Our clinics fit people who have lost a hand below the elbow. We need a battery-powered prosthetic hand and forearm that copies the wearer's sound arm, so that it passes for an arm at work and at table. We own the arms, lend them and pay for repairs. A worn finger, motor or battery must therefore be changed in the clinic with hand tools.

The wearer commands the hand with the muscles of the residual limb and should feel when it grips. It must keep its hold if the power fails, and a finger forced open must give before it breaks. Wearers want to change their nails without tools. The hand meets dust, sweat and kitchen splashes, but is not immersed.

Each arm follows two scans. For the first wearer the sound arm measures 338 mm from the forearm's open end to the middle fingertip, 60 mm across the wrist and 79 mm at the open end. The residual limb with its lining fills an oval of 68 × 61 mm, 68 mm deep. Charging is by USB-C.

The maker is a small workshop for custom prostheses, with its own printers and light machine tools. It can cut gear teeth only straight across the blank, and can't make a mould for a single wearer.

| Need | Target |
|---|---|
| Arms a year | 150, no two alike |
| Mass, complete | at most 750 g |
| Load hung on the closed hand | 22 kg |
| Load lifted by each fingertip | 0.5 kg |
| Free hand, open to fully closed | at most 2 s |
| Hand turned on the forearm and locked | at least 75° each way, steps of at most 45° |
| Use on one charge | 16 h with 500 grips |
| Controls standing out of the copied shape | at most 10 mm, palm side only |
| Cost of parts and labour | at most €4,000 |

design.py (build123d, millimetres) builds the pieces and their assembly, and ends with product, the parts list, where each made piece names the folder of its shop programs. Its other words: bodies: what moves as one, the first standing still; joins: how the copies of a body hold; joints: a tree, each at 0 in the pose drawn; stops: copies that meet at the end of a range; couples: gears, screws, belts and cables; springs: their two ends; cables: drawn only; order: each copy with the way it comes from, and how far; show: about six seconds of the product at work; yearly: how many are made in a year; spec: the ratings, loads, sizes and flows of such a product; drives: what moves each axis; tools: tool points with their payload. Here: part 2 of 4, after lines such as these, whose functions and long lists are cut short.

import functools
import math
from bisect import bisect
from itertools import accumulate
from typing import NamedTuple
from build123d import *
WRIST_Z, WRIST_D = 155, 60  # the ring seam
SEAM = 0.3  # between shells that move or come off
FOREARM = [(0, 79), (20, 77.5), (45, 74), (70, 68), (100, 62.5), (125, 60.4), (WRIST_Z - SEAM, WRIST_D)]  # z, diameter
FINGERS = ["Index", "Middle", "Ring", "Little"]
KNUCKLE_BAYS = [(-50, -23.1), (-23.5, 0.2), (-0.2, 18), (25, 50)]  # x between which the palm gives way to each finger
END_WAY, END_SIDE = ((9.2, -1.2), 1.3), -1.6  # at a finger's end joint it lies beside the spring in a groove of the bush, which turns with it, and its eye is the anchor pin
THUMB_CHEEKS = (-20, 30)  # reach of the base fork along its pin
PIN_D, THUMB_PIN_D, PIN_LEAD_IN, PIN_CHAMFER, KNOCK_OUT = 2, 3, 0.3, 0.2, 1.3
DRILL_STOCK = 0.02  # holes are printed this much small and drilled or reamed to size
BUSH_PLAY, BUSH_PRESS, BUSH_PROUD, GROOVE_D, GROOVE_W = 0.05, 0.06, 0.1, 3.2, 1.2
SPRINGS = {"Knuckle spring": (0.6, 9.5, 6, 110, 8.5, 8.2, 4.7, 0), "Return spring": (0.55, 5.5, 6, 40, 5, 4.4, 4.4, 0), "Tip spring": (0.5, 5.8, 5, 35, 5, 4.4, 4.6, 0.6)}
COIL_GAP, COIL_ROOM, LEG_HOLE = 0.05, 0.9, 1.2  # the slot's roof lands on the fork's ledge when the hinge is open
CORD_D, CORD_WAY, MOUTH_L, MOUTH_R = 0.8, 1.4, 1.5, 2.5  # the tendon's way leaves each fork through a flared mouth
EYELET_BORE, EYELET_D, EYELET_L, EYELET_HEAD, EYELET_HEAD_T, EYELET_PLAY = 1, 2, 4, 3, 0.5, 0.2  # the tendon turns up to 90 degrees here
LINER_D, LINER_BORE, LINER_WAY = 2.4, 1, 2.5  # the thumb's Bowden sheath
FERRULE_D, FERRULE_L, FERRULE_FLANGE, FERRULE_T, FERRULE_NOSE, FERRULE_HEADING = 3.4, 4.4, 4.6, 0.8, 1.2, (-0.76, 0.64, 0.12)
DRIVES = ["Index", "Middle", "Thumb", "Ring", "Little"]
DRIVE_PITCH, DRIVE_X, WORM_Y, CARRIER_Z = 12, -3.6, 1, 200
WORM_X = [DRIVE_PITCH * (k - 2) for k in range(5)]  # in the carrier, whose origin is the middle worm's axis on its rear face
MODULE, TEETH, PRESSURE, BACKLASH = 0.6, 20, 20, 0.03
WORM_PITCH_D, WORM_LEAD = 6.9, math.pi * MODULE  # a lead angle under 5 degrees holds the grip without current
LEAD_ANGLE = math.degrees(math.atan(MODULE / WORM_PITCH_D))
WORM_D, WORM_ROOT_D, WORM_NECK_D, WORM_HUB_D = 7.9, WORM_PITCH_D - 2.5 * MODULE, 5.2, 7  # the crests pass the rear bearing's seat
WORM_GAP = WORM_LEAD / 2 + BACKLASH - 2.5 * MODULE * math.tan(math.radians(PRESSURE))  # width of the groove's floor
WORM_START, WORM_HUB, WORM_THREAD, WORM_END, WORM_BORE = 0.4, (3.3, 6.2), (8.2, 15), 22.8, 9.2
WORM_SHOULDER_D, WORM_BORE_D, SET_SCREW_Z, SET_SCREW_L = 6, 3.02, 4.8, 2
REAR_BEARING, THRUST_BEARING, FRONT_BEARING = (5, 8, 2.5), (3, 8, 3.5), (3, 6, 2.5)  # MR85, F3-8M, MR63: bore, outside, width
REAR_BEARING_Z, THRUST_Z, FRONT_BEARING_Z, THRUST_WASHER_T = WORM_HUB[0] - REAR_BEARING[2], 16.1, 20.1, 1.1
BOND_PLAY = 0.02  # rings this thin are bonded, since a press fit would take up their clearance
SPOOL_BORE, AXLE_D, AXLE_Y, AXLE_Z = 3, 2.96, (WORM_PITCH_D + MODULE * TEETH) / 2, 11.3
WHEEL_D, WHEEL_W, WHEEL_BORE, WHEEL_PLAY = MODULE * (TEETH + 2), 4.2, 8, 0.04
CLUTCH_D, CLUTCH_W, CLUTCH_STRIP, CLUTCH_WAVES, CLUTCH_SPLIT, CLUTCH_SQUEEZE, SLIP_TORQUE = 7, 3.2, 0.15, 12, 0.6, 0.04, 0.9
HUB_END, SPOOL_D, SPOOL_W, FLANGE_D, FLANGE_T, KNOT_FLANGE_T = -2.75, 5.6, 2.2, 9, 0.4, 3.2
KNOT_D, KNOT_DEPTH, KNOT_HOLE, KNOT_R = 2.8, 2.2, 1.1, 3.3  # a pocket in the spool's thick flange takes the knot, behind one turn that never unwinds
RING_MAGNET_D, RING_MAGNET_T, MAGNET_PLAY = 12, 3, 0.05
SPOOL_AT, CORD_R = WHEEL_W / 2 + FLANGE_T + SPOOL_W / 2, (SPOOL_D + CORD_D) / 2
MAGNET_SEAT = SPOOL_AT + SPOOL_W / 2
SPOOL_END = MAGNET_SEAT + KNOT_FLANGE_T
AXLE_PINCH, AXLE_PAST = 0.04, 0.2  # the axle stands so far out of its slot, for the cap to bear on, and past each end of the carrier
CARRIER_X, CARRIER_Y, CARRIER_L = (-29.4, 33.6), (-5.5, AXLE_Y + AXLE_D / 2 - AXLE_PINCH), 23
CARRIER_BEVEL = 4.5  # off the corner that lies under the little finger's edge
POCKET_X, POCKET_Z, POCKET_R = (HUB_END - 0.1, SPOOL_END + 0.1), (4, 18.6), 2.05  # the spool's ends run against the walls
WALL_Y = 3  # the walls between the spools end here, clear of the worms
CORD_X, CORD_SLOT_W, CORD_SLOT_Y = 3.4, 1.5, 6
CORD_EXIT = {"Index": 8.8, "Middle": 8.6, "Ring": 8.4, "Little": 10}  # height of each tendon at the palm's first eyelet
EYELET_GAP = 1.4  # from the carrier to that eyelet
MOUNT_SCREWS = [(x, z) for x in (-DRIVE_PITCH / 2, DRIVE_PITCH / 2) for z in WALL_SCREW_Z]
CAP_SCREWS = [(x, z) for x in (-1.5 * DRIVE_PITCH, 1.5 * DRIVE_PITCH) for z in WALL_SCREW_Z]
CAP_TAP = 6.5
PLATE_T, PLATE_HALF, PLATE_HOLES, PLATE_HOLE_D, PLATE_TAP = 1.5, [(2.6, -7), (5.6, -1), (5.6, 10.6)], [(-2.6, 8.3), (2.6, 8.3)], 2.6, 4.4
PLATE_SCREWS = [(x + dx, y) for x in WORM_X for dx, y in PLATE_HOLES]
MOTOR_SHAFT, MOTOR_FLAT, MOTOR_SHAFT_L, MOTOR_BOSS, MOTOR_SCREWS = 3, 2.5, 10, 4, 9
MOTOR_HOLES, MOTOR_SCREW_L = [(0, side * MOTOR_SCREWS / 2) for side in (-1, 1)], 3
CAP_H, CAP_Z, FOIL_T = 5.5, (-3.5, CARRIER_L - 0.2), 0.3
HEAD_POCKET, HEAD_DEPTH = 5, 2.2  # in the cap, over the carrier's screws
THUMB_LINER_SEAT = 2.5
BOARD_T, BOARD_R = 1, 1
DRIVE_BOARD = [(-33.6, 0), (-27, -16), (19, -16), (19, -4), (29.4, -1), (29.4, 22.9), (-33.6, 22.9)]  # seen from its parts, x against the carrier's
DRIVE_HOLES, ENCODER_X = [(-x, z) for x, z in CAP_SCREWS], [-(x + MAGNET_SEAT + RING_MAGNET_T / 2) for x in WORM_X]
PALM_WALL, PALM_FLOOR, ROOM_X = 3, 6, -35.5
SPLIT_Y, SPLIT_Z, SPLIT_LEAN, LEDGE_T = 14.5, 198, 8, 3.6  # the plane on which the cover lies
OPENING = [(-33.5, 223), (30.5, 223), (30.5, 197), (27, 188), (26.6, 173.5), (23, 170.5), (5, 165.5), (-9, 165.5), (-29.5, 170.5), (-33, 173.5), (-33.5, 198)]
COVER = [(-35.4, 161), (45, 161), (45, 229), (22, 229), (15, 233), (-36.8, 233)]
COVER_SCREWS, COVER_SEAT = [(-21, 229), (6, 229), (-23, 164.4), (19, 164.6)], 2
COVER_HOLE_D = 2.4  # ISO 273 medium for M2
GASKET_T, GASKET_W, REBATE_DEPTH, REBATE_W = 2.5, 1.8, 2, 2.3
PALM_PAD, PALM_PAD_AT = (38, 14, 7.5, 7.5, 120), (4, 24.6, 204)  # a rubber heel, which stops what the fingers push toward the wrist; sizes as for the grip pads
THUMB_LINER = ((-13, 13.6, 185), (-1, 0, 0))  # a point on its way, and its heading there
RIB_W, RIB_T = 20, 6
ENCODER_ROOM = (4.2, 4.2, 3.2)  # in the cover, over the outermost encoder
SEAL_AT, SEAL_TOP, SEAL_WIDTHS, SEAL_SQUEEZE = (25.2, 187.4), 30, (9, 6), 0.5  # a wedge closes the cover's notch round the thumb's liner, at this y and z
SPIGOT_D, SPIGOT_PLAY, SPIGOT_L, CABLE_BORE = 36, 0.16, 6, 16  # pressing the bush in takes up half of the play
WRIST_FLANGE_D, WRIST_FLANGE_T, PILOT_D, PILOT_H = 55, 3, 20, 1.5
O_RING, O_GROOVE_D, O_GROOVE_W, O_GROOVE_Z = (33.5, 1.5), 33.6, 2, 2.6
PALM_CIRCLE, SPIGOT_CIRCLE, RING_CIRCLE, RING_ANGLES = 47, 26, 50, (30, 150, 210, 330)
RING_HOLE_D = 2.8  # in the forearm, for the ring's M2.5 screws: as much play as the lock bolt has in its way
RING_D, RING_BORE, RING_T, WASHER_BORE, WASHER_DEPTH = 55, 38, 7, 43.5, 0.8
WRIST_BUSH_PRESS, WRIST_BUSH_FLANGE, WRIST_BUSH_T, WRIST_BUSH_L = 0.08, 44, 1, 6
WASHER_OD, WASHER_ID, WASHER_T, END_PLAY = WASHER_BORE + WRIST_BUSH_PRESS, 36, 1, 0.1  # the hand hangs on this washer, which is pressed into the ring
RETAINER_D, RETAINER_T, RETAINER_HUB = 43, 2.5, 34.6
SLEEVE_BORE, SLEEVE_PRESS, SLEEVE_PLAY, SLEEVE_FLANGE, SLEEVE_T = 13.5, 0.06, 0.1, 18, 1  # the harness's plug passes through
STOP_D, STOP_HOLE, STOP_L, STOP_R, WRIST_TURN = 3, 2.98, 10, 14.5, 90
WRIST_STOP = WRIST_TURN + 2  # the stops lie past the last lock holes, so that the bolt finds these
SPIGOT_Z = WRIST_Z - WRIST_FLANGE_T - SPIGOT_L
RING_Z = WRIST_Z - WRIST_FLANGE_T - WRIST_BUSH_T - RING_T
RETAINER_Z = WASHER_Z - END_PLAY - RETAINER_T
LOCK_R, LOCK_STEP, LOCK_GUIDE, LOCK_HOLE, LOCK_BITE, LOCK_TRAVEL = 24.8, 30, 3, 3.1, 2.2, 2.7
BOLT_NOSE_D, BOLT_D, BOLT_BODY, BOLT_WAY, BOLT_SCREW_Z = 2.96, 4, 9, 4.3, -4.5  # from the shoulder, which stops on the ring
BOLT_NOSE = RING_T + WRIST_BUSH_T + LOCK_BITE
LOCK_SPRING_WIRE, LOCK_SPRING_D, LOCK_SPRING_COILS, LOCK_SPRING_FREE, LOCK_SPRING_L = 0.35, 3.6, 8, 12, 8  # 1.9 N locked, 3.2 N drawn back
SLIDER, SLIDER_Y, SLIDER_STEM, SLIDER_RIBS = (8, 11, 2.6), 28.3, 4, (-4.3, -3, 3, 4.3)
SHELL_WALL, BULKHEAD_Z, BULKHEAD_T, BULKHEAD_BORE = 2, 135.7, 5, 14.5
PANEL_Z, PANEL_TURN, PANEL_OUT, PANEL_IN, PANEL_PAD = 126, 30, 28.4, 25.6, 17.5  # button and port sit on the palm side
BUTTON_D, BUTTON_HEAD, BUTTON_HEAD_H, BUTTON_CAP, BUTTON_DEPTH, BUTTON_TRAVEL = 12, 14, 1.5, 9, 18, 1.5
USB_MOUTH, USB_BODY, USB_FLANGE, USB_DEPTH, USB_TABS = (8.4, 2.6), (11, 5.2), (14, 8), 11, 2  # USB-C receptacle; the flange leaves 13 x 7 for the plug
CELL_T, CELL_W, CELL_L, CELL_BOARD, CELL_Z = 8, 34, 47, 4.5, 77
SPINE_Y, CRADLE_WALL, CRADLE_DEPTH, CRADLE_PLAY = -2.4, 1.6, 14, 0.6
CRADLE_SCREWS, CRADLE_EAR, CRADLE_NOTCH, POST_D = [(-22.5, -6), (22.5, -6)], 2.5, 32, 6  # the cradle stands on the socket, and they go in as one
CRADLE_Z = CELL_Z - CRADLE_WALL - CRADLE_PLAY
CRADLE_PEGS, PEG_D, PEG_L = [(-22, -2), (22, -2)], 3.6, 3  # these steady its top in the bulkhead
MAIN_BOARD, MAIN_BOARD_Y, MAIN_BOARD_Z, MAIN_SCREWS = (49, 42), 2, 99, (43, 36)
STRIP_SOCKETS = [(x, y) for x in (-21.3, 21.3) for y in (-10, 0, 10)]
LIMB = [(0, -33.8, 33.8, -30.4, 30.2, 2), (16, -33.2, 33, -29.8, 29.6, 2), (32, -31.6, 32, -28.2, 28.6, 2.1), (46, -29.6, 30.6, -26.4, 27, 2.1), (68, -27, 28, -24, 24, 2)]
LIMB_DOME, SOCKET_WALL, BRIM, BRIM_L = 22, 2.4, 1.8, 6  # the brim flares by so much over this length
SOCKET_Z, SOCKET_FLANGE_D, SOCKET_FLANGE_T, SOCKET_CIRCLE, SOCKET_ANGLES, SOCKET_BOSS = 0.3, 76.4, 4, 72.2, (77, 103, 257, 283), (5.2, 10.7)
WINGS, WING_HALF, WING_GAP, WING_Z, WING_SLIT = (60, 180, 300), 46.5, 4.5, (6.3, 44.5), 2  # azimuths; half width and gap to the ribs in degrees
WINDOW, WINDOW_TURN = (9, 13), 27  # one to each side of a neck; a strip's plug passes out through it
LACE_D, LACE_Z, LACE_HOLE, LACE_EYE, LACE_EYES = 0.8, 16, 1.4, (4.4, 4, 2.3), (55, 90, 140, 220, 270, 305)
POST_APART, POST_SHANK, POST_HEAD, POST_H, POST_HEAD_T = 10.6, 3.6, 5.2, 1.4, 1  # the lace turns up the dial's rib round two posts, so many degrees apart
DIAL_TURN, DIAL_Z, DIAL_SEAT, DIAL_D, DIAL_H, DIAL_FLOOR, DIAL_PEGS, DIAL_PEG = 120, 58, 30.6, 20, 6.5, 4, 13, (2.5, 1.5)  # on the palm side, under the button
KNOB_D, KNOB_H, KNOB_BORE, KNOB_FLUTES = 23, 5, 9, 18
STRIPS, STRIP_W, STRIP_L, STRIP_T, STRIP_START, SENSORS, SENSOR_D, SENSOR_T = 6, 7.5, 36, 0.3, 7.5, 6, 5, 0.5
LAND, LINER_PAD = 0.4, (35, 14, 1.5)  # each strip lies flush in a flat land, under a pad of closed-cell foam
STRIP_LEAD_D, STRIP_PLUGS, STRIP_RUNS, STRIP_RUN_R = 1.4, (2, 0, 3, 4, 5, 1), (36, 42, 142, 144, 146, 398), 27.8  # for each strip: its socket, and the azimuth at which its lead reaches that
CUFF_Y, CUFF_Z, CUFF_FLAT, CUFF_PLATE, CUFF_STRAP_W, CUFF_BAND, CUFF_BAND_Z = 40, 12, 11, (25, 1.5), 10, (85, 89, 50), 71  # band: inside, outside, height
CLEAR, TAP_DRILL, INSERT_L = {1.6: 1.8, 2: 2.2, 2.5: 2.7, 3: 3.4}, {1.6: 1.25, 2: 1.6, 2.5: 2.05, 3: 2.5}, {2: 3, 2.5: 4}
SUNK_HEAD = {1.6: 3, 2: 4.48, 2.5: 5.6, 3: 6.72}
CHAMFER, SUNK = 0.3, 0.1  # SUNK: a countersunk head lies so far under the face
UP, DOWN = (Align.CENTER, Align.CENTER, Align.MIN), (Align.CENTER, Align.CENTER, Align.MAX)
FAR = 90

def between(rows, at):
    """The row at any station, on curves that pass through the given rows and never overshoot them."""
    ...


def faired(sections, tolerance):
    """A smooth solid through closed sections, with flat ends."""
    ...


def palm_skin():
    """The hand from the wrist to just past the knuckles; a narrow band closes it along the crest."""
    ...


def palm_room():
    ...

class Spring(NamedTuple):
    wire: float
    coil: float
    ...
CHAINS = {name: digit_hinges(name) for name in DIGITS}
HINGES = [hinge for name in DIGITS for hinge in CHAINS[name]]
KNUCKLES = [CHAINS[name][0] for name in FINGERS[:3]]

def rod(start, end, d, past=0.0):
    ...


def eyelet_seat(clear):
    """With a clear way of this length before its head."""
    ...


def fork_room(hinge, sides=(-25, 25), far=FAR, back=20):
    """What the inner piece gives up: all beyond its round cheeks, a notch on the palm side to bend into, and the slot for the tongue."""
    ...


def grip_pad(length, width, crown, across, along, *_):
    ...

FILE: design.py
def torsion_spring(name):
    """As it sits in the open hinge, wound up by its preload; closing the hinge winds it tighter."""
    sizes = Spring(*SPRINGS[name])
    with BuildPart() as spring:
        with BuildLine() as wire:
            add(coil := Rot(0, 0, -90) * Edge.make_helix(sizes.wire + COIL_GAP, 2 * sizes.half(), sizes.coil / 2, center=(0, 0, sizes.offset - sizes.half())))
            Line(coil @ 0 - (coil % 0) * sizes.leg, coil @ 0)
            Line(coil @ 1, coil @ 1 + (coil % 1) * sizes.leg)
        with BuildSketch(Plane(coil @ 0 - (coil % 0) * sizes.leg, z_dir=coil % 0)):
            Circle(sizes.wire / 2)
        sweep(path=wire.wire(), is_frenet=True)
    return spring.part


def make_return_spring():
    return torsion_spring("Return spring")


def make_knuckle_spring():
    return torsion_spring("Knuckle spring")


def make_tip_spring():
    return torsion_spring("Tip spring")


def bush_sizes(name):
    """Bore, outside and half length."""
    hinge = next(hinge for hinge in HINGES if hinge.bush_name() == name)
    return hinge.pin_d + BUSH_PLAY, hinge.spring().seat + BUSH_PRESS, hinge.tongue / 2 + BUSH_PROUD


def hinge_bush(name):
    bore, outside, half = bush_sizes(name)
    with BuildPart() as bush:
        add(tube(bore, outside, -half, half, CHAMFER))
        if name == "Tip bush":
            add(tube(GROOVE_D, 2 * outside, END_SIDE - GROOVE_W / 2, END_SIDE + GROOVE_W / 2), mode=Mode.SUBTRACT)  # for the tendon
    return bush.part


def make_bush():
    return hinge_bush("Bush")


def make_tip_bush():
    return hinge_bush("Tip bush")


def make_knuckle_bush():
    return hinge_bush("Knuckle bush")


def make_thumb_bush():
    return hinge_bush("Thumb bush")


# ================================================================== palm
BLOCK = Pos(DRIVE_X, WORM_Y, CARRIER_Z)
SPLIT = Plane((0, SPLIT_Y, SPLIT_Z), x_dir=(1, 0, 0), z_dir=Vector(0, -1, 0).rotate(Axis.X, -SPLIT_LEAN))  # z points into the palm


def in_block(x, y, z):
    return Vector(DRIVE_X + x, WORM_Y + y, CARRIER_Z + z)


def split_y(z):
    return SPLIT_Y + (z - SPLIT_Z) * math.tan(math.radians(SPLIT_LEAN))


def on_circle(d, count, start=0):
    return [(d / 2 * math.cos(a), d / 2 * math.sin(a)) for a in (math.radians(start + 360 * k / count) for k in range(count))]


def two_arcs(start, heading, end, arriving):
    """The two arcs that lead smoothly from one point and heading to the next."""
    heading, arriving, chord = Vector(heading).normalized(), Vector(arriving).normalized(), Vector(end) - Vector(start)
    along, bend = chord.dot(heading + arriving), 2 - 2 * heading.dot(arriving)
    reach = chord.dot(chord) / (along + math.sqrt(along ** 2 + bend * chord.dot(chord)))
    middle = (Vector(start) + Vector(end) + (heading - arriving) * reach) / 2
    first = Edge.make_tangent_arc(start, heading, middle)
    return [first, Edge.make_tangent_arc(middle, first % 1, end)]


def tunnel_frames(name):
    """The eyelets at both ends of a finger tendon's straight way from the drive block to the knuckle."""
    start, end = in_block(WORM_X[DRIVES.index(name)] + CORD_X, CORD_EXIT[name], CARRIER_L + EYELET_GAP), CHAINS[name][0].fairlead()
    return [Plane(start, z_dir=end - start), Plane(end, z_dir=start - end)]


FERRULE_FRAME = Plane(CHAINS["Thumb"][0].fairlead(), z_dir=-Vector(FERRULE_HEADING))  # on its mouth; z runs back along the liner


@functools.cache
def liner_path():
    """From the axle cap, under the drive board, to the thumb's ferrule."""
    seat, mouth = (in_block(WORM_X[DRIVES.index("Thumb")] + CORD_X, AXLE_Y + CORD_R, CAP_Z[0] + depth) for depth in (THUMB_LINER_SEAT, 0))
    flange, floor = (FERRULE_FRAME.offset(back).origin for back in (FERRULE_L, FERRULE_NOSE))
    return [Edge.make_line(seat, mouth), *two_arcs(mouth, (0, 0, -1), *THUMB_LINER), *two_arcs(*THUMB_LINER, flange, FERRULE_HEADING), Edge.make_line(flange, floor)]


def along_path(path, d, bore=0):
    with BuildPart() as tube:
        with BuildSketch(Plane(path[0] @ 0, z_dir=path[0] % 0)):
            Circle(d / 2)
            if bore:
                Circle(bore / 2, mode=Mode.SUBTRACT)
        sweep(path=Wire(path))
    return tube.part


def rim_outline(grow):
    """The opening's edge on the plane of the cover."""
    with BuildSketch() as outline:
        Polygon(*[(x, (z - SPLIT_Z) / math.cos(math.radians(SPLIT_LEAN))) for x, z in OPENING[::-1]], align=None)
        offset(amount=grow)
    return outline.sketch


def cover_room(grow):
    """The part of the hand that is the cover."""
    with BuildPart() as room:
        with BuildSketch(Plane.XZ) as outline:
            Polygon(*COVER, align=None)
            fillet(outline.vertices(), 3.5)
            if grow:
                offset(amount=grow)
        extrude(amount=-FAR)
        split(bisect_by=SPLIT, keep=Keep.BOTTOM)
    return room.part


def opening(from_y):
    with BuildPart() as shaft:
        with BuildSketch(Plane.XZ.offset(-from_y)):
            Polygon(*OPENING[::-1], align=None)
        extrude(amount=-FAR)
    return shaft.part


def palm_hollow():
    """The room under the cover's ledge, less the ribs that carry the drive block and the bosses for the cover."""
    with BuildPart() as hollow:
        add(palm_room())
        with Locations((ROOM_X, 0, WRIST_Z + PALM_FLOOR)):
            Box(FAR, FAR, CARRIER_Z + CARRIER_L - WRIST_Z - PALM_FLOOR, align=(Align.MIN, Align.CENTER, Align.MIN), mode=Mode.INTERSECT)
        split(bisect_by=SPLIT.offset(LEDGE_T), keep=Keep.TOP)
        with Locations(*[in_block(0, CARRIER_Y[0], z) for z in (0.2, CARRIER_L - RIB_T + 0.5)]):
            Box(RIB_W, 30, RIB_T, align=(Align.CENTER, Align.MAX, Align.MIN), mode=Mode.SUBTRACT)
        with Locations(*[in_block(x + math.copysign(RIB_T + AXLE_PAST + SEAM, x), 0, AXLE_Z) for x in CARRIER_X]):  # these shut the axle in
            Box(2 * RIB_T, FAR, RIB_T, mode=Mode.SUBTRACT)
        with Locations(*MOUNT_INSERTS[::2]):
            Cylinder(RIB_T / 2, 30, align=DOWN, mode=Mode.SUBTRACT)
        with Locations(*[Location((x, split_y(z), z), (90, 0, 0)) for x, z in COVER_SCREWS[2:]]):
            Cylinder(3.8, 14, mode=Mode.SUBTRACT)
    return hollow.part


def insert_hole(d, more=1.5):
    """For a heat-set insert, with room for the screw's tip; z points out of the mouth."""
    with BuildPart() as hole:
        with Locations((0, 0, 1)):
            Cylinder((d + 1) / 2, INSERT_L[d] + 1, align=DOWN)
            Cylinder(CLEAR[d] / 2, INSERT_L[d] + 1 + more, align=DOWN)
    return hole.part


TO_PALM, TO_BASE = (-90, 0, 0), (180, 0, 0)  # turns that point a part's z to +y and to -z
MOUNT_INSERTS = [Location(in_block(x, CARRIER_Y[0], z), TO_PALM) for x, z in MOUNT_SCREWS]
COVER_INSERTS = [Location((x, split_y(z) - SEAM, z), TO_PALM) for x, z in COVER_SCREWS]
WRIST_INSERTS = [Location((x, y, WRIST_Z), TO_BASE) for x, y in on_circle(PALM_CIRCLE, 4, 45)]
PALM_PAD_FRAME = Plane(PALM_PAD_AT, x_dir=Vector(1, 0, 0).rotate(Axis.Z, -1.5), z_dir=Vector(0, 1, 0).rotate(Axis.X, 6).rotate(Axis.Z, -1.5))
COVER_EDGE = Vector(COVER[-1][0] - COVER[0][0], 0, COVER[-1][1] - COVER[0][1]).normalized()  # the edge beside the thumb
SEAL_FRAME = Plane(Vector(COVER[0][0], 0, COVER[0][1]) - COVER_EDGE * COVER[0][1], x_dir=(0, 1, 0), z_dir=Vector(0, 1, 0).cross(COVER_EDGE)).offset(-SEAM)


def seal_outline(grow=0.0, below=0.0):
    """Its foot stands on the gasket."""
    z, (foot, head) = SEAL_AT[1], (width / 2 + grow for width in SEAL_WIDTHS)
    with BuildSketch() as outline:
        Polygon((split_y(z + foot) - below, z + foot), (split_y(z - foot) - below, z - foot), (SEAL_TOP + grow, z - head), (SEAL_TOP + grow, z + head), align=None)
    return outline.sketch


def make_palm():
    with BuildPart() as palm:
        add(palm_skin())
        for name, (left, right) in zip(FINGERS, KNUCKLE_BAYS):
            hinge = CHAINS[name][0]
            x = hinge.frame.origin.X
            add(hinge.frame.location * fork_room(hinge, (x - right, x - left), 30), mode=Mode.SUBTRACT)
        thumb, little = CHAINS["Thumb"][0], CHAINS["Little"][0]
        add(thumb.frame.location * fork_room(thumb, THUMB_CHEEKS, 30, thumb.cheek), mode=Mode.SUBTRACT)
        add([rod(KNUCKLES[0].at(0, 0, 15), KNUCKLES[-1].at(0, 0, -12), PIN_D - DRILL_STOCK), rod(little.at(0, 0, -15), little.at(0, 0, little.pin / 2), PIN_D - DRILL_STOCK),
             rod(thumb.at(0, 0, 30), thumb.at(0, 0, -thumb.pin / 2 - 1), THUMB_PIN_D - DRILL_STOCK), rod(thumb.at(0, 0, 30), thumb.at(0, 0, thumb.pin / 2), THUMB_PIN_D + PIN_LEAD_IN)],
            mode=Mode.SUBTRACT)
        add([rod(little.at(0, 0, 0), little.at(0, 0, 11), KNOCK_OUT), rod(thumb.at(0, 0, 0), thumb.at(0, 0, -38), KNOCK_OUT)], mode=Mode.SUBTRACT)  # for a punch
        add(cover_room(SEAM), mode=Mode.SUBTRACT)
        add(palm_hollow(), mode=Mode.SUBTRACT)
        add(opening(WORM_Y - 1) & cover_room(0).moved(Pos(0, -20, 0)), mode=Mode.SUBTRACT)
        extrude(SPLIT * rim_outline(REBATE_W), amount=REBATE_DEPTH, dir=SPLIT.z_dir, mode=Mode.SUBTRACT)
        for name in FINGERS:  # between its two eyelets the tendon touches nothing
            start, end = tunnel_frames(name)
            add([start.location * eyelet_seat(EYELET_L), end.location * eyelet_seat(EYELET_L)], mode=Mode.SUBTRACT)
            add(rod(start.origin, end.origin, EYELET_D - EYELET_PLAY), mode=Mode.SUBTRACT)
        with Locations(FERRULE_FRAME.offset(FERRULE_L - FERRULE_T).location):
            Cylinder(FERRULE_D / 2 + 0.1, 2 * FERRULE_L, align=DOWN, mode=Mode.SUBTRACT)
            Cylinder(FERRULE_FLANGE / 2 + 0.2, FERRULE_L, align=UP, mode=Mode.SUBTRACT)
        with Locations((0, 0, WRIST_Z)):
            Cylinder(PILOT_D / 2 + 0.1, 2 * PILOT_H + 0.4, mode=Mode.SUBTRACT)
            Cylinder(CABLE_BORE / 2, 2 * PALM_FLOOR + 2, mode=Mode.SUBTRACT)
        add([place * insert_hole(2) for place in MOUNT_INSERTS + COVER_INSERTS] + [place * insert_hole(2.5, 0.6) for place in WRIST_INSERTS], mode=Mode.SUBTRACT)
    return palm.part


def make_palm_cover():
    with BuildPart() as cover:
        add(palm_skin())
        add(cover_room(0), mode=Mode.INTERSECT)
        add(palm_room() & opening(0), mode=Mode.SUBTRACT)
        extrude(SEAL_FRAME * seal_outline(-SEAL_SQUEEZE, 2), amount=GASKET_T + 1.5, dir=SEAL_FRAME.z_dir, mode=Mode.SUBTRACT)
        add(along_path(liner_path()[-3:], LINER_WAY + 2 * SEAM), mode=Mode.SUBTRACT)
        with Locations(DRIVE_FRAME.location * Pos(ENCODER_X[-1], AXLE_Z)):
            Box(*ENCODER_ROOM, align=UP, mode=Mode.SUBTRACT)
        with Locations(*[Location((x, split_y(z) + COVER_SEAT, z), TO_PALM) for x, z in COVER_SCREWS]):
            Cylinder(COVER_HOLE_D / 2, 4 * COVER_SEAT, mode=Mode.SUBTRACT)
            Cylinder(2.15, 25, align=UP, mode=Mode.SUBTRACT)
        with BuildSketch(PALM_PAD_FRAME):
            SlotOverall(*(size + 0.3 for size in PALM_PAD[:2]))
        extrude(amount=5, mode=Mode.SUBTRACT)
    return cover.part


def make_gasket():
    with BuildPart() as gasket:
        with BuildSketch():
            add(rim_outline(0.2 + GASKET_W))
            add(rim_outline(0.2), mode=Mode.SUBTRACT)
        extrude(amount=GASKET_T)
    return gasket.part


def make_liner_seal():
    with BuildPart() as seal:
        with BuildSketch():
            add(seal_outline())
            with Locations(SEAL_AT):
                SlotOverall(1.8 * LINER_D, LINER_D - 0.2, mode=Mode.SUBTRACT)
        extrude(amount=GASKET_T)
    return seal.part


def make_palm_pad():
    return grip_pad(*PALM_PAD)


def make_thumb_liner():
    return along_path(liner_path(), LINER_D, LINER_BORE)


def make_ferrule():
    """The liner's steel bears on its floor, and its flange on the palm."""
    shoulder, mouth = FERRULE_L - FERRULE_T, CORD_WAY + 2 * CHAMFER
    return turned([(mouth, 0), (FERRULE_D - 2 * CHAMFER, 0), (FERRULE_D, CHAMFER), (FERRULE_D, shoulder), (FERRULE_FLANGE, shoulder), (FERRULE_FLANGE, FERRULE_L),
                   (LINER_WAY, FERRULE_L), (LINER_WAY, FERRULE_NOSE), (CORD_WAY, FERRULE_NOSE), (CORD_WAY, CHAMFER)])


# ================================================================== drive block
def turned(profile):
    """A solid of revolution about z from (diameter, z) corners."""
    with BuildPart() as round_part:
        with BuildSketch(Plane.XZ):
            Polygon(*[(d / 2, z) for d, z in profile], align=None)
        revolve(axis=Axis.Z)
    return round_part.part


def drilled(d, depth, mouth=0.0, sink=0.0):
    """A hole down from z = 0 that ends in the drill's point, with a countersink to mouth, sunk so far under the face."""
    cone = max(mouth - d, 0) / 2
    lip = [(max(mouth, d), 1), (max(mouth, d), -sink)] + [(d, -sink - cone)] * (cone > 0) if cone or sink else [(d, 1)]
    return turned([(0, 1), *lip, (d, -depth), (0, -depth - 0.3 * d)])


def wheel_windows():
    with BuildSketch(Plane.XZ) as windows:
        with Locations(*[(x + sum(POCKET_X) / 2, AXLE_Z) for x in WORM_X]):
            RectangleRounded(POCKET_X[1] - POCKET_X[0], POCKET_Z[1] - POCKET_Z[0], POCKET_R)
    return windows.sketch


def on_top(places, y=CARRIER_Y[1]):
    return [Location((x, y, z), TO_PALM) for x, z in places]


def make_carrier():
    (left, right), (bottom, top) = CARRIER_X, CARRIER_Y
    seat, front, shoulder = REAR_BEARING[1] + BOND_PLAY, FRONT_BEARING[1] + BOND_PLAY, THRUST_Z + THRUST_BEARING[2]
    with BuildPart() as carrier:
        with BuildSketch():
            Polygon((left, bottom), (right - CARRIER_BEVEL, bottom), (right, bottom + CARRIER_BEVEL), (right, top), (left, top), align=None)
        extrude(amount=CARRIER_L)
        extrude(wheel_windows(), amount=FAR, both=True, mode=Mode.SUBTRACT)
        with Locations((sum(POCKET_X) / 2, WALL_Y, AXLE_Z)):
            Box(WORM_X[-1] - WORM_X[0], FAR, POCKET_Z[1] - POCKET_Z[0], align=(Align.CENTER, Align.MAX, Align.CENTER), mode=Mode.SUBTRACT)
        with Locations(*[(x, 0, 0) for x in WORM_X]):  # the three bearing seats of a worm are bored in line; the step takes its thrust
            add(turned([(0, 0), (seat + 2 * CHAMFER, 0), (seat, CHAMFER), (seat, shoulder), (front, shoulder), (front, CARRIER_L), (0, CARRIER_L)]), mode=Mode.SUBTRACT)
        with Locations((0, AXLE_Y - AXLE_D / 2, AXLE_Z)):
            Box(FAR, 2 * AXLE_D, AXLE_D, align=(Align.CENTER, Align.MIN, Align.CENTER), mode=Mode.SUBTRACT)
        with Locations(*[(x + CORD_X, CORD_SLOT_Y, AXLE_Z) for x, name in zip(WORM_X, DRIVES) if name != "Thumb"]):
            Box(CORD_SLOT_W, top, CARRIER_L, align=(Align.CENTER, Align.MIN, Align.MIN), mode=Mode.SUBTRACT)
        with Locations(*on_top(MOUNT_SCREWS)):
            add(drilled(CLEAR[2], CARRIER_L), mode=Mode.SUBTRACT)
        with Locations(*on_top(CAP_SCREWS)):
            add(drilled(2, CAP_TAP), mode=Mode.SUBTRACT)
            add(drilled(TAP_DRILL[2], CAP_TAP + 1.5), mode=Mode.SUBTRACT)
        with Locations(*[Location((x, y, 0), TO_BASE) for x, y in PLATE_SCREWS]):
            add(drilled(2, PLATE_TAP), mode=Mode.SUBTRACT)
            add(drilled(TAP_DRILL[2], PLATE_TAP + 1), mode=Mode.SUBTRACT)
    return carrier.part


def make_motor_plate():
    with BuildPart() as plate:
        with BuildSketch():
            Polygon(*PLATE_HALF, *[(-x, y) for x, y in PLATE_HALF[::-1]], align=None)
            Circle(MOTOR_BOSS / 2 + 0.1, mode=Mode.SUBTRACT)
            with Locations(*PLATE_HOLES):
                Circle(PLATE_HOLE_D / 2, mode=Mode.SUBTRACT)
        extrude(amount=PLATE_T)
        with Locations(*[(x, y, PLATE_T) for x, y in MOTOR_HOLES]):
            add(drilled(CLEAR[1.6], PLATE_T + 1, SUNK_HEAD[1.6] + 2 * SUNK), mode=Mode.SUBTRACT)
    return plate.part


def make_axle_cap():
    """Holds the axle down against the worms."""
    (left, right), top = CARRIER_X, CARRIER_Y[1]
    with BuildPart() as cap:
        with Locations((left, top, CAP_Z[0])):
            Box(right - left, CAP_H, CAP_Z[1] - CAP_Z[0], align=Align.MIN)
        extrude(wheel_windows(), amount=FAR, both=True, mode=Mode.SUBTRACT)
        with BuildSketch(Plane.XZ.offset(-top)):
            with Locations(*MOUNT_SCREWS[::2]):
                Circle(HEAD_POCKET / 2)
            with Locations(*[(x, z + HEAD_POCKET) for x, z in MOUNT_SCREWS[1::2]]):
                SlotCenterToCenter(2 * HEAD_POCKET, HEAD_POCKET, rotation=90)
        extrude(amount=-HEAD_DEPTH, mode=Mode.SUBTRACT)
        with Locations(*on_top(CAP_SCREWS)):
            Cylinder(CLEAR[2] / 2, 3 * CAP_H, mode=Mode.SUBTRACT)
        with Locations(Location((CORD_X, AXLE_Y + CORD_R, CAP_Z[0]), TO_BASE)):  # the thumb's tendon leaves toward the wrist
            add([drilled(LINER_WAY, THUMB_LINER_SEAT), drilled(CORD_WAY, AXLE_Z)], mode=Mode.SUBTRACT)
    return cap.part


def make_board_insulator():
    """Keeps the drive board off the cap and the grease."""
    with BuildPart() as foil:
        with BuildSketch():
            with Locations((-sum(CARRIER_X) / 2, sum(CAP_Z) / 2)):
                RectangleRounded(CARRIER_X[1] - CARRIER_X[0], CAP_Z[1] - CAP_Z[0], BOARD_R)
            with Locations(*DRIVE_HOLES):
                Circle(CLEAR[2] / 2, mode=Mode.SUBTRACT)
        extrude(amount=FOIL_T)
    return foil.part


def make_axle():
    length = CARRIER_X[1] - CARRIER_X[0] + 2 * AXLE_PAST
    return turned([(0, 0), (AXLE_D - 2 * CHAMFER, 0), (AXLE_D, CHAMFER), (AXLE_D, length - CHAMFER), (AXLE_D - 2 * CHAMFER, length), (0, length)])

def make_worm():
    """One start, right-handed, hardened and polished; the set screw bears on the flat of the motor's shaft."""
    rear, front, (hub0, hub1), (start, end) = REAR_BEARING[0] - BOND_PLAY, FRONT_BEARING[0] - BOND_PLAY, WORM_HUB, WORM_THREAD
    shoulder, lead_in = THRUST_Z, (WORM_D - WORM_NECK_D) / 4
    first = AXLE_Z - WORM_LEAD * (0.25 + math.ceil((AXLE_Z - start) / WORM_LEAD + 0.5))
    flank = (WORM_D + 0.4 - WORM_ROOT_D) / 2 * math.tan(math.radians(PRESSURE))
    with BuildPart() as groove:
        with BuildSketch(Plane.XZ):
            Polygon(*[(d / 2, first + side * half) for d, side, half in ((WORM_ROOT_D, -1, WORM_GAP / 2), (WORM_D + 0.4, -1, WORM_GAP / 2 + flank),
                                                                         (WORM_D + 0.4, 1, WORM_GAP / 2 + flank), (WORM_ROOT_D, 1, WORM_GAP / 2))], align=None)
        sweep(path=Edge.make_helix(WORM_LEAD, WORM_LEAD, WORM_PITCH_D / 2, center=(0, 0, first)), is_frenet=True)
    with BuildPart() as worm:
        add(turned([(0, start), (WORM_NECK_D, start), (WORM_D, start + lead_in), (WORM_D, end - lead_in), (WORM_NECK_D, end), (0, end)]))
        for turn in range(math.ceil((end - first) / WORM_LEAD + 0.4)):
            add(Pos(0, 0, turn * WORM_LEAD) * groove.part, mode=Mode.SUBTRACT)
        add(turned([(0, WORM_START), (rear - 2 * CHAMFER, WORM_START), (rear, WORM_START + CHAMFER), (rear, hub0), (WORM_SHOULDER_D, hub0), (WORM_HUB_D, hub0 + 0.5), (WORM_HUB_D, hub1 - 0.5),
                    (WORM_SHOULDER_D, hub1), (WORM_NECK_D, hub1), (WORM_NECK_D, shoulder - CHAMFER), (WORM_NECK_D - 2 * CHAMFER, shoulder), (front, shoulder),
                    (front, WORM_END - CHAMFER), (front - 2 * CHAMFER, WORM_END), (0, WORM_END)]))
        with Locations(Location((0, 0, WORM_START), TO_BASE)):
            add(drilled(WORM_BORE_D, WORM_BORE - WORM_START, WORM_BORE_D + CHAMFER), mode=Mode.SUBTRACT)
        with Locations(Location((0, 0, SET_SCREW_Z), TO_PALM)):
            Cylinder(0.8, WORM_D, align=UP, mode=Mode.SUBTRACT)
    return worm.part


def tooth_outline():
    """Involute teeth, the first along +x."""
    pitch, angle = MODULE * TEETH / 2, math.radians(PRESSURE)
    base, root, tip = pitch * math.cos(angle), pitch - 1.25 * MODULE, WHEEL_D / 2
    involute = lambda r: math.tan(a := math.acos(min(base / r, 1))) - a
    half = lambda r: (WORM_LEAD / 2 - BACKLASH) / (2 * pitch) + involute(pitch) - involute(r) + 0.02 * (max(base - r, 0) / (base - root)) ** 2  # flared at the root
    with BuildSketch() as outline:
        with BuildLine():
            for k in range(TEETH):
                at = lambda r, turn: (r * math.cos(2 * math.pi * k / TEETH + turn), r * math.sin(2 * math.pi * k / TEETH + turn))
                for side in (-1, 1):
                    Spline([at(r, side * half(r)) for r in (root, (root + base) / 2, base, pitch - MODULE / 3, pitch, pitch + MODULE / 2, tip)])
                Line(at(tip, -half(tip)), at(tip, half(tip)))
                Line(at(root, half(root)), at(root, 2 * math.pi / TEETH - half(root)))
        make_face()
    return outline.face()


def make_worm_wheel():
    """Hobbed straight across, without a throat, and run in on its worm until the flanks conform"""
    half = WHEEL_W / 2
    twist = math.degrees(WHEEL_W * math.tan(math.radians(LEAD_ANGLE)) / (MODULE * TEETH / 2))
    with BuildPart() as wheel:
        add(Solid.extrude_linear_with_rotation(Location((0, 0, -half), (0, 0, -twist / 2)) * tooth_outline(), (0, 0, 0), (0, 0, WHEEL_W), twist))
        add(turned([(0, -half), (WHEEL_BORE, -half), (WHEEL_BORE, half - CHAMFER), (WHEEL_BORE + 2 * CHAMFER, half), (0, half)]), mode=Mode.SUBTRACT)
    return wheel.part


def make_spool():
    """Runs on the axle and carries the wheel on its tolerance ring, the tendon, and the encoder's magnet, which so stays true after a slip."""
    land, half, groove, seat, c = WHEEL_BORE - WHEEL_PLAY, WHEEL_W / 2, CLUTCH_W / 2 + 0.05, FLANGE_D - MAGNET_PLAY, 2 * CHAMFER
    with BuildPart() as spool:
        add(turned([(SPOOL_BORE, HUB_END), (land - c, HUB_END), (land, HUB_END + CHAMFER), (land, -groove), (CLUTCH_D, -groove), (CLUTCH_D, groove), (land, groove), (land, half),
                    (seat, half), (seat, half + FLANGE_T), (SPOOL_D, half + FLANGE_T), (SPOOL_D, MAGNET_SEAT), (seat, MAGNET_SEAT), (seat, SPOOL_END - CHAMFER), (seat - c, SPOOL_END),
                    (SPOOL_BORE + c, SPOOL_END), (SPOOL_BORE, SPOOL_END - CHAMFER)]))
        with Locations((0, -KNOT_R, SPOOL_END)):
            add([drilled(KNOT_D, KNOT_DEPTH), drilled(KNOT_HOLE, KNOT_FLANGE_T + 0.2)], mode=Mode.SUBTRACT)
    return spool.part


def board_blank(corners, holes):
    with BuildPart() as board:
        with BuildSketch() as outline:
            Polygon(*corners, align=None)
            fillet(outline.vertices(), BOARD_R)
            with Locations(*holes):
                Circle(CLEAR[2] / 2, mode=Mode.SUBTRACT)
        extrude(amount=BOARD_T)
    return board.part


def make_drive_board():
    return board_blank(DRIVE_BOARD, DRIVE_HOLES)


def make_main_board():
    return board_blank(corners(*MAIN_BOARD), corners(*MAIN_SCREWS))


def corners(width, height):
    return [(sx * width / 2, sy * height / 2) for sx, sy in ((-1, -1), (1, -1), (1, 1), (-1, 1))]


# ================================================================== wrist
PALM_HOLES, SPIGOT_HOLES = on_circle(PALM_CIRCLE, 4, 45), on_circle(SPIGOT_CIRCLE, 4, 45)
RING_HOLES = [on_circle(RING_CIRCLE, 1, angle)[0] for angle in RING_ANGLES]
LOCK_HOLES = [on_circle(2 * LOCK_R, 1, 90 + angle)[0] for angle in range(-WRIST_TURN, WRIST_TURN + 1, LOCK_STEP)]
LOCK = Pos(0, LOCK_R, RING_Z)
SLIDER_FRAME = Plane((0, SLIDER_Y, RING_Z + BOLT_SCREW_Z), x_dir=(-1, 0, 0), z_dir=(0, 1, 0))


def make_wrist_plate():
    spigot, top, c = SPIGOT_D - SPIGOT_PLAY, SPIGOT_L + WRIST_FLANGE_T, 2 * CHAMFER
    low, high = O_GROOVE_Z - O_GROOVE_W / 2, O_GROOVE_Z + O_GROOVE_W / 2
    with BuildPart() as plate:
        add(turned([(CABLE_BORE + 2 * c, 0), (spigot - 2 * c, 0), (spigot, c), (spigot, low), (O_GROOVE_D, low), (O_GROOVE_D, high), (spigot, high), (spigot, SPIGOT_L),
                    (WRIST_FLANGE_D - c, SPIGOT_L), (WRIST_FLANGE_D, SPIGOT_L + CHAMFER), (WRIST_FLANGE_D, top - CHAMFER), (WRIST_FLANGE_D - c, top), (PILOT_D, top),
                    (PILOT_D, top + PILOT_H - CHAMFER), (PILOT_D - c, top + PILOT_H), (CABLE_BORE + 2 * c, top + PILOT_H), (CABLE_BORE, top + PILOT_H - c), (CABLE_BORE, c)]))
        with Locations(*[Location((x, y, SPIGOT_L), TO_BASE) for x, y in PALM_HOLES]):
            add(drilled(CLEAR[2.5], WRIST_FLANGE_T + 1, SUNK_HEAD[2.5] + 2 * SUNK), mode=Mode.SUBTRACT)
        with Locations(*SPIGOT_HOLES):
            Cylinder(1.5, top, align=UP, mode=Mode.SUBTRACT)
        with Locations(*LOCK_HOLES):
            Cylinder(LOCK_HOLE / 2, top, align=UP, mode=Mode.SUBTRACT)
    return plate.part


def make_wrist_ring():
    c = 2 * CHAMFER
    with BuildPart() as ring:
        add(turned([(WASHER_BORE, 0), (RING_D - c, 0), (RING_D, CHAMFER), (RING_D, RING_T - CHAMFER), (RING_D - c, RING_T), (RING_BORE + c, RING_T), (RING_BORE, RING_T - CHAMFER),
                    (RING_BORE, WASHER_DEPTH), (WASHER_BORE, WASHER_DEPTH)]))
        with Locations(*RING_HOLES):
            Cylinder(1.25, RING_T, align=UP, mode=Mode.SUBTRACT)
        with Locations((0, LOCK_R)):
            Cylinder(LOCK_GUIDE / 2, RING_T, align=UP, mode=Mode.SUBTRACT)
    return ring.part


def make_thrust_washer():
    return turned([(WASHER_ID, 0), (WASHER_OD, 0), (WASHER_OD, WASHER_T - PIN_CHAMFER), (WASHER_OD - 2 * PIN_CHAMFER, WASHER_T), (WASHER_ID, WASHER_T)])


def make_lock_bolt():
    with BuildPart() as bolt:
        add(turned([(0, -BOLT_BODY), (BOLT_D, -BOLT_BODY), (BOLT_D, 0), (BOLT_NOSE_D, 0), (BOLT_NOSE_D, BOLT_NOSE - CHAMFER), (BOLT_NOSE_D - 2 * CHAMFER, BOLT_NOSE), (0, BOLT_NOSE)]))
        with Locations(Location((0, 0, BOLT_SCREW_Z), TO_PALM)):
            Cylinder(1, 2 * BOLT_D, mode=Mode.SUBTRACT)
    return bolt.part


def make_lock_slider():
    """Its stem sits astride the bolt."""
    width, length, high = SLIDER
    with BuildPart() as slider:
        with BuildSketch():
            RectangleRounded(width, length, 2)
        extrude(amount=high)
        with BuildSketch():
            Rectangle(SLIDER_STEM, SLIDER_STEM)
        extrude(amount=LOCK_R + BOLT_D / 4 - SLIDER_Y)
        with Locations(Location((0, 0, LOCK_R - SLIDER_Y), TO_PALM)):
            Cylinder(BOLT_D / 2, length, mode=Mode.SUBTRACT)
        with Locations(*[Location((0, y, high), (0, 90, 0)) for y in SLIDER_RIBS]):  # grooves for the thumb
            Cylinder(0.4, 2 * width, mode=Mode.SUBTRACT)
        Cylinder(CLEAR[2] / 2, length, mode=Mode.SUBTRACT)
        with Locations((0, 0, high)):
            Cylinder(2.05, 2, align=DOWN, mode=Mode.SUBTRACT)
    return slider.part


def make_lock_spring():
    return tube(LOCK_SPRING_D - 2 * LOCK_SPRING_WIRE, LOCK_SPRING_D, 0, LOCK_SPRING_L)


def make_wrist_bush():
    outer, end, c = RING_BORE + WRIST_BUSH_PRESS, WRIST_BUSH_T - WRIST_BUSH_L, 2 * CHAMFER
    return turned([(SPIGOT_D, end), (outer - c, end), (outer, end + CHAMFER), (outer, 0), (WRIST_BUSH_FLANGE, 0), (WRIST_BUSH_FLANGE, WRIST_BUSH_T),
                   (SPIGOT_D + 2 * c, WRIST_BUSH_T), (SPIGOT_D, WRIST_BUSH_T - c)])


def make_wrist_retainer():
    top, c, bore = SPIGOT_Z - RETAINER_Z, 2 * CHAMFER, CABLE_BORE + SLEEVE_PLAY
    with BuildPart() as retainer:
        add(turned([(bore + 2 * c, 0), (RETAINER_D - c, 0), (RETAINER_D, CHAMFER), (RETAINER_D, RETAINER_T), (RETAINER_HUB, RETAINER_T), (RETAINER_HUB, top - CHAMFER),
                    (RETAINER_HUB - c, top), (bore, top), (bore, c)]))
        with Locations(*[Location((x, y, 0), TO_BASE) for x, y in SPIGOT_HOLES]):
            add(drilled(CLEAR[3], top + 1, SUNK_HEAD[3] + 2 * SUNK), mode=Mode.SUBTRACT)
        with Locations((0, -STOP_R)):
            Cylinder(STOP_HOLE / 2, top, align=UP, mode=Mode.SUBTRACT)
    return retainer.part


def make_cable_sleeve():
    """Centres the retainer on the spigot and keeps the harness off the metal."""
    outer, top, c = CABLE_BORE + SLEEVE_PRESS, WRIST_Z + PILOT_H - RETAINER_Z, 2 * CHAMFER
    return turned([(SLEEVE_BORE + 2 * c, -SLEEVE_T), (SLEEVE_FLANGE, -SLEEVE_T), (SLEEVE_FLANGE, 0), (outer, 0), (outer, top - CHAMFER), (outer - c, top),
                   (SLEEVE_BORE + 2 * c, top), (SLEEVE_BORE, top - c), (SLEEVE_BORE, c - SLEEVE_T)])


# ================================================================== forearm
def panel_frame(turn):
    """On the flat that button or port sits on; z points out and x up the arm."""
    out = Vector(0, 1, 0).rotate(Axis.Z, turn)
    return Plane(out * PANEL_OUT + Vector(0, 0, PANEL_Z), x_dir=(0, 0, 1), z_dir=out)


BUTTON_FRAME, PORT_FRAME = panel_frame(PANEL_TURN), panel_frame(-PANEL_TURN)
DIAL_FRAME = Plane((0, 0, DIAL_Z), x_dir=(0, 0, 1), z_dir=Vector(1, 0, 0).rotate(Axis.Z, DIAL_TURN)).offset(DIAL_SEAT)
SOCKET_HOLES = [on_circle(SOCKET_CIRCLE, 1, angle)[0] for angle in SOCKET_ANGLES]
SOCKET_INSERTS = [Location((x, y, SOCKET_Z + SOCKET_FLANGE_T), TO_BASE) for x, y in SOCKET_HOLES]
CUFF_INSERTS = [Location((x, math.copysign(CUFF_Y, y), CUFF_Z), (math.copysign(90, -y), 0, 0)) for x, y in SOCKET_HOLES]
CRADLE_INSERTS = [Pos(x, y, CRADLE_Z) for x, y in CRADLE_SCREWS]
MAIN_FRAME = Plane((0, MAIN_BOARD_Y, MAIN_BOARD_Z), x_dir=(-1, 0, 0), z_dir=(0, 1, 0))
DRIVE_FRAME = Plane(in_block(0, CARRIER_Y[1] + CAP_H + FOIL_T, 0), x_dir=(-1, 0, 0), z_dir=(0, 1, 0))
MAIN_INSERTS = [MAIN_FRAME.location * Pos(x, y) for x, y in corners(*MAIN_SCREWS)]


def forearm_body(wall):
    with BuildPart() as body:
        with BuildSketch(Plane.XZ):
            with BuildLine():
                side = Spline([(d / 2 - wall, z) for z, d in FOREARM])
                Polyline(side @ 1, (0, FOREARM[-1][0]), (0, 0), side @ 0)
            make_face()
        revolve(axis=Axis.Z)
    return body.part


def make_forearm():
    slot, flange_top = STOP_D + 2 * SEAM, SOCKET_Z + SOCKET_FLANGE_T
    reach = WRIST_STOP - math.degrees(SEAM / STOP_R)
    with BuildPart() as room:
        add(forearm_body(SHELL_WALL))
        with Locations((0, 0, BULKHEAD_Z)):
            Cylinder(FAR, RING_Z - BULKHEAD_Z, align=UP, mode=Mode.SUBTRACT)
        with Locations(*[(x, y, flange_top) for x, y in SOCKET_HOLES]):
            Cylinder(SOCKET_BOSS[0] / 2, SOCKET_BOSS[1], align=UP, mode=Mode.SUBTRACT)
        with Locations(*[frame.offset(PANEL_IN - PANEL_OUT).location for frame in (BUTTON_FRAME, PORT_FRAME)]):
            Cylinder(PANEL_PAD / 2, PANEL_PAD, align=UP, mode=Mode.SUBTRACT)
        with Locations(LOCK * Pos(0, 1, 0)):  # boss under the lock's spring
            Box(BOLT_WAY + 3, BOLT_WAY + 5, BOLT_BODY + LOCK_SPRING_L + 1.5, align=DOWN, mode=Mode.SUBTRACT)
    with BuildPart() as shell:
        add(forearm_body(0))
        chamfer(shell.edges().sort_by(Axis.Z)[0], CHAMFER)
        with Locations((0, 0, CUFF_Z)):  # flats under the cuff's straps
            Box(CUFF_PLATE[0], 2 * CUFF_Y, CUFF_FLAT)
        add(room.part, mode=Mode.SUBTRACT)
        Cylinder(SOCKET_FLANGE_D / 2 + 0.2, flange_top, align=UP, mode=Mode.SUBTRACT)
        with Locations((0, 0, BULKHEAD_Z + BULKHEAD_T)):
            Cylinder(RETAINER_D / 2 + 0.5, RING_T, align=UP, mode=Mode.SUBTRACT)
            Cylinder(SLEEVE_FLANGE / 2 + 0.5, SLEEVE_T, align=DOWN, mode=Mode.SUBTRACT)  # its floor keeps the cable sleeve in
        with BuildSketch(Plane.XY.offset(BULKHEAD_Z)):
            Circle(BULKHEAD_BORE / 2)
            SlotArc(Edge.make_circle(STOP_R, start_angle=270 - reach, end_angle=270 + reach), slot)  # its ends stop the wrist
            with Locations(*RING_HOLES):
                Circle(RING_HOLE_D / 2)
        extrude(amount=RING_Z - BULKHEAD_Z, mode=Mode.SUBTRACT)
        with Locations(BUTTON_FRAME.location):
            Cylinder(BUTTON_HEAD / 2 + 0.3, 5, align=UP, mode=Mode.SUBTRACT)
            Cylinder(BUTTON_D / 2 + 0.1, 8, mode=Mode.SUBTRACT)
        with BuildSketch(PORT_FRAME):
            RectangleRounded(USB_FLANGE[1] + 0.6, USB_FLANGE[0] + 0.6, 2.3)
        extrude(amount=5, mode=Mode.SUBTRACT)
        with Locations(PORT_FRAME.location):
            Box(USB_BODY[1] + 0.2, USB_BODY[0] + 0.2, 8, mode=Mode.SUBTRACT)
        with Locations(LOCK):
            Cylinder(BOLT_WAY / 2, BOLT_BODY + LOCK_SPRING_L, align=DOWN, mode=Mode.SUBTRACT)
        with BuildSketch(SLIDER_FRAME.offset(-0.2)):
            with Locations((0, -LOCK_TRAVEL / 2)):
                RectangleRounded(SLIDER[0] + 2 * SEAM, SLIDER[1] + LOCK_TRAVEL + 2 * SEAM, 2 + SEAM)
        extrude(amount=5, mode=Mode.SUBTRACT)
        with Locations(SLIDER_FRAME.location * Pos(0, -SLIDER_STEM / 2 - LOCK_TRAVEL, 0)):  # this slot's end stops the slider
            Box(BOLT_WAY + 0.1, SLIDER_STEM + LOCK_TRAVEL + SEAM, SLIDER_Y - LOCK_R, align=(Align.CENTER, Align.MIN, Align.MAX), mode=Mode.SUBTRACT)
        with Locations(DIAL_FRAME.location):
            Cylinder(DIAL_D / 2 + SEAM, DIAL_H + KNOB_H, align=UP, mode=Mode.SUBTRACT)
        with Locations(*[Location((x, y, BULKHEAD_Z), TO_BASE) for x, y in CRADLE_PEGS]):
            add(drilled(PEG_D + 0.5, PEG_L + SEAM, PEG_D + 2), mode=Mode.SUBTRACT)
        add([place * insert_hole(2) for place in SOCKET_INSERTS + CUFF_INSERTS], mode=Mode.SUBTRACT)
    return shell.part


def make_cradle():
    """An open tray: the cells lie in it, the main board stands on its back."""
    inner, top, back = CELL_W / 2 + CRADLE_PLAY, BULKHEAD_Z - 2 * SEAM, SPINE_Y + CRADLE_WALL
    with BuildPart() as cradle:
        with BuildSketch(Plane.XZ.offset(-back)):
            with Locations((0, CRADLE_Z)):
                Rectangle(MAIN_BOARD[0], top - CRADLE_Z, align=(Align.CENTER, Align.MIN))
            with Locations((0, top)):  # the harness comes down here
                RectangleRounded(CRADLE_NOTCH, CRADLE_NOTCH, 6, mode=Mode.SUBTRACT)
        extrude(amount=CRADLE_WALL)
        for side in (-1, 1):
            with Locations((side * (inner + CRADLE_WALL / 2), SPINE_Y, CRADLE_Z)):
                Box(CRADLE_WALL, CRADLE_DEPTH, CELL_Z + CELL_BOARD + CELL_L - CRADLE_Z, align=(Align.CENTER, Align.MAX, Align.MIN))
            with Locations((side * (inner - CRADLE_WALL), SPINE_Y, CRADLE_Z)):  # foot under the cells
                Box(2 * CRADLE_WALL, CRADLE_DEPTH, CRADLE_WALL, align=(Align.CENTER, Align.MAX, Align.MIN))
        with BuildSketch(Plane.XY.offset(CRADLE_Z)):
            for x, y in CRADLE_SCREWS:
                with Locations((x, y)):
                    Circle(POST_D / 2)
                with Locations(((x + math.copysign(inner, x)) / 2, back)):
                    Rectangle(abs(x) - inner, back - y + POST_D / 2, align=(Align.CENTER, Align.MAX))
            with Locations(*CRADLE_SCREWS):
                Circle(CLEAR[2] / 2, mode=Mode.SUBTRACT)
        extrude(amount=CRADLE_EAR)
        with Locations(*[(x, y, BULKHEAD_Z) for x, y in CRADLE_PEGS]):
            add(tube(0, PEG_D, -3 * PEG_L, PEG_L, 0.8))
        with Locations(*MAIN_INSERTS):
            Cylinder(3, MAIN_BOARD_Y - SPINE_Y, align=DOWN)
        add([place * insert_hole(2) for place in MAIN_INSERTS], mode=Mode.SUBTRACT)
    return cradle.part


def limb_point(azimuth, z, grow=0.0):
    """A point on the wearer's limb, or so far outside it."""
    _, x0, x1, y0, y1, n = between(LIMB, z)
    cos, sin = math.cos(math.radians(azimuth)), math.sin(math.radians(azimuth))
    dome = math.sqrt(1 - (max(z - LIMB[-1][0] + LIMB_DOME, 0) / (LIMB_DOME + grow)) ** 2)
    reach = dome / (abs(cos / ((x1 - x0) / 2 + grow)) ** n + abs(sin / ((y1 - y0) / 2 + grow)) ** n) ** (1 / n)
    return Vector((x0 + x1) / 2 + reach * cos, (y0 + y1) / 2 + reach * sin, z)


def limb_skin(start, grow=0.0, flare=0.0):
    """From this level to its domed end."""
    end = LIMB[-1][0] - LIMB_DOME
    levels = [start + (end - start) * (k / 30) ** 1.3 for k in range(30)] + [end + (LIMB_DOME + grow) * math.sin(math.radians(a)) for a in range(0, 86, 5)]
    return faired([[limb_point(10 * k, z, grow + flare * max(1 - z / BRIM_L, 0) ** 3) for k in range(36)] for z in levels], 0.03)


def wall_frame(azimuth, z, grow=0.0, half=1.0):
    """On the limb, or so far outside it; x runs up the wall and z points in."""
    up, along = limb_point(azimuth, z + half, grow) - limb_point(azimuth, z - half, grow), limb_point(azimuth + 1, z, grow) - limb_point(azimuth - 1, z, grow)
    return Plane(limb_point(azimuth, z, grow), x_dir=up, z_dir=up.cross(along))


STRIP_TURNS = [360 / STRIPS * (k + 0.5) for k in range(STRIPS)]
LANDS = [wall_frame(azimuth, STRIP_START + STRIP_L / 2, half=STRIP_L / 2).offset(LAND) for azimuth in STRIP_TURNS]
STRIP_FRAMES = [land.offset(-STRIP_T - SENSOR_T) for land in LANDS]
LACE_POSTS = [wall_frame(DIAL_TURN + side * POST_APART / 2, LACE_Z + (POST_SHANK + LACE_D) / 2, SOCKET_WALL) for side in (-1, 1)]
WINDOW_Z = STRIP_START + STRIP_L + WINDOW[0] / 2


def lead_point(k, z):
    """A strip's lead on its way from the window up and round the cradle."""
    low, high = WINDOW_Z + WINDOW[0] / 2, MAIN_BOARD_Z + STRIP_SOCKETS[STRIP_PLUGS[k]][1] - 7
    t, start = (z - low) / (high - low), limb_point(STRIP_TURNS[k], low, SOCKET_WALL + STRIP_LEAD_D)
    return Vector(STRIP_RUN_R + (math.hypot(start.X, start.Y) - STRIP_RUN_R) * (1 - t) ** 2, 0, z).rotate(Axis.Z, STRIP_TURNS[k] + (STRIP_RUNS[k] - STRIP_TURNS[k]) * t)


def sector(half, low, high):
    """So many degrees to each side of x, between two levels."""
    with BuildPart() as wedge:
        with BuildSketch(Plane.XZ.rotated((0, 0, -half))):
            Polygon((SOCKET_FLANGE_D / 4, low), (SOCKET_FLANGE_D / 2 + 1, low), (SOCKET_FLANGE_D / 2 + 1, high), (SOCKET_FLANGE_D / 4, high), align=None)
        revolve(axis=Axis.Z, revolution_arc=2 * half)
    return wedge.part


def wing_gap():
    """What frees a wing, up to the windows beside its neck."""
    low, high = WING_Z
    with BuildPart() as gap:
        add(sector(WING_HALF + WING_GAP, low - WING_SLIT, high + WING_SLIT))
        add([sector(WING_HALF, low, high), sector(WINDOW_TURN, high - WING_SLIT, high + 2 * WING_SLIT)], mode=Mode.SUBTRACT)
    return gap.part
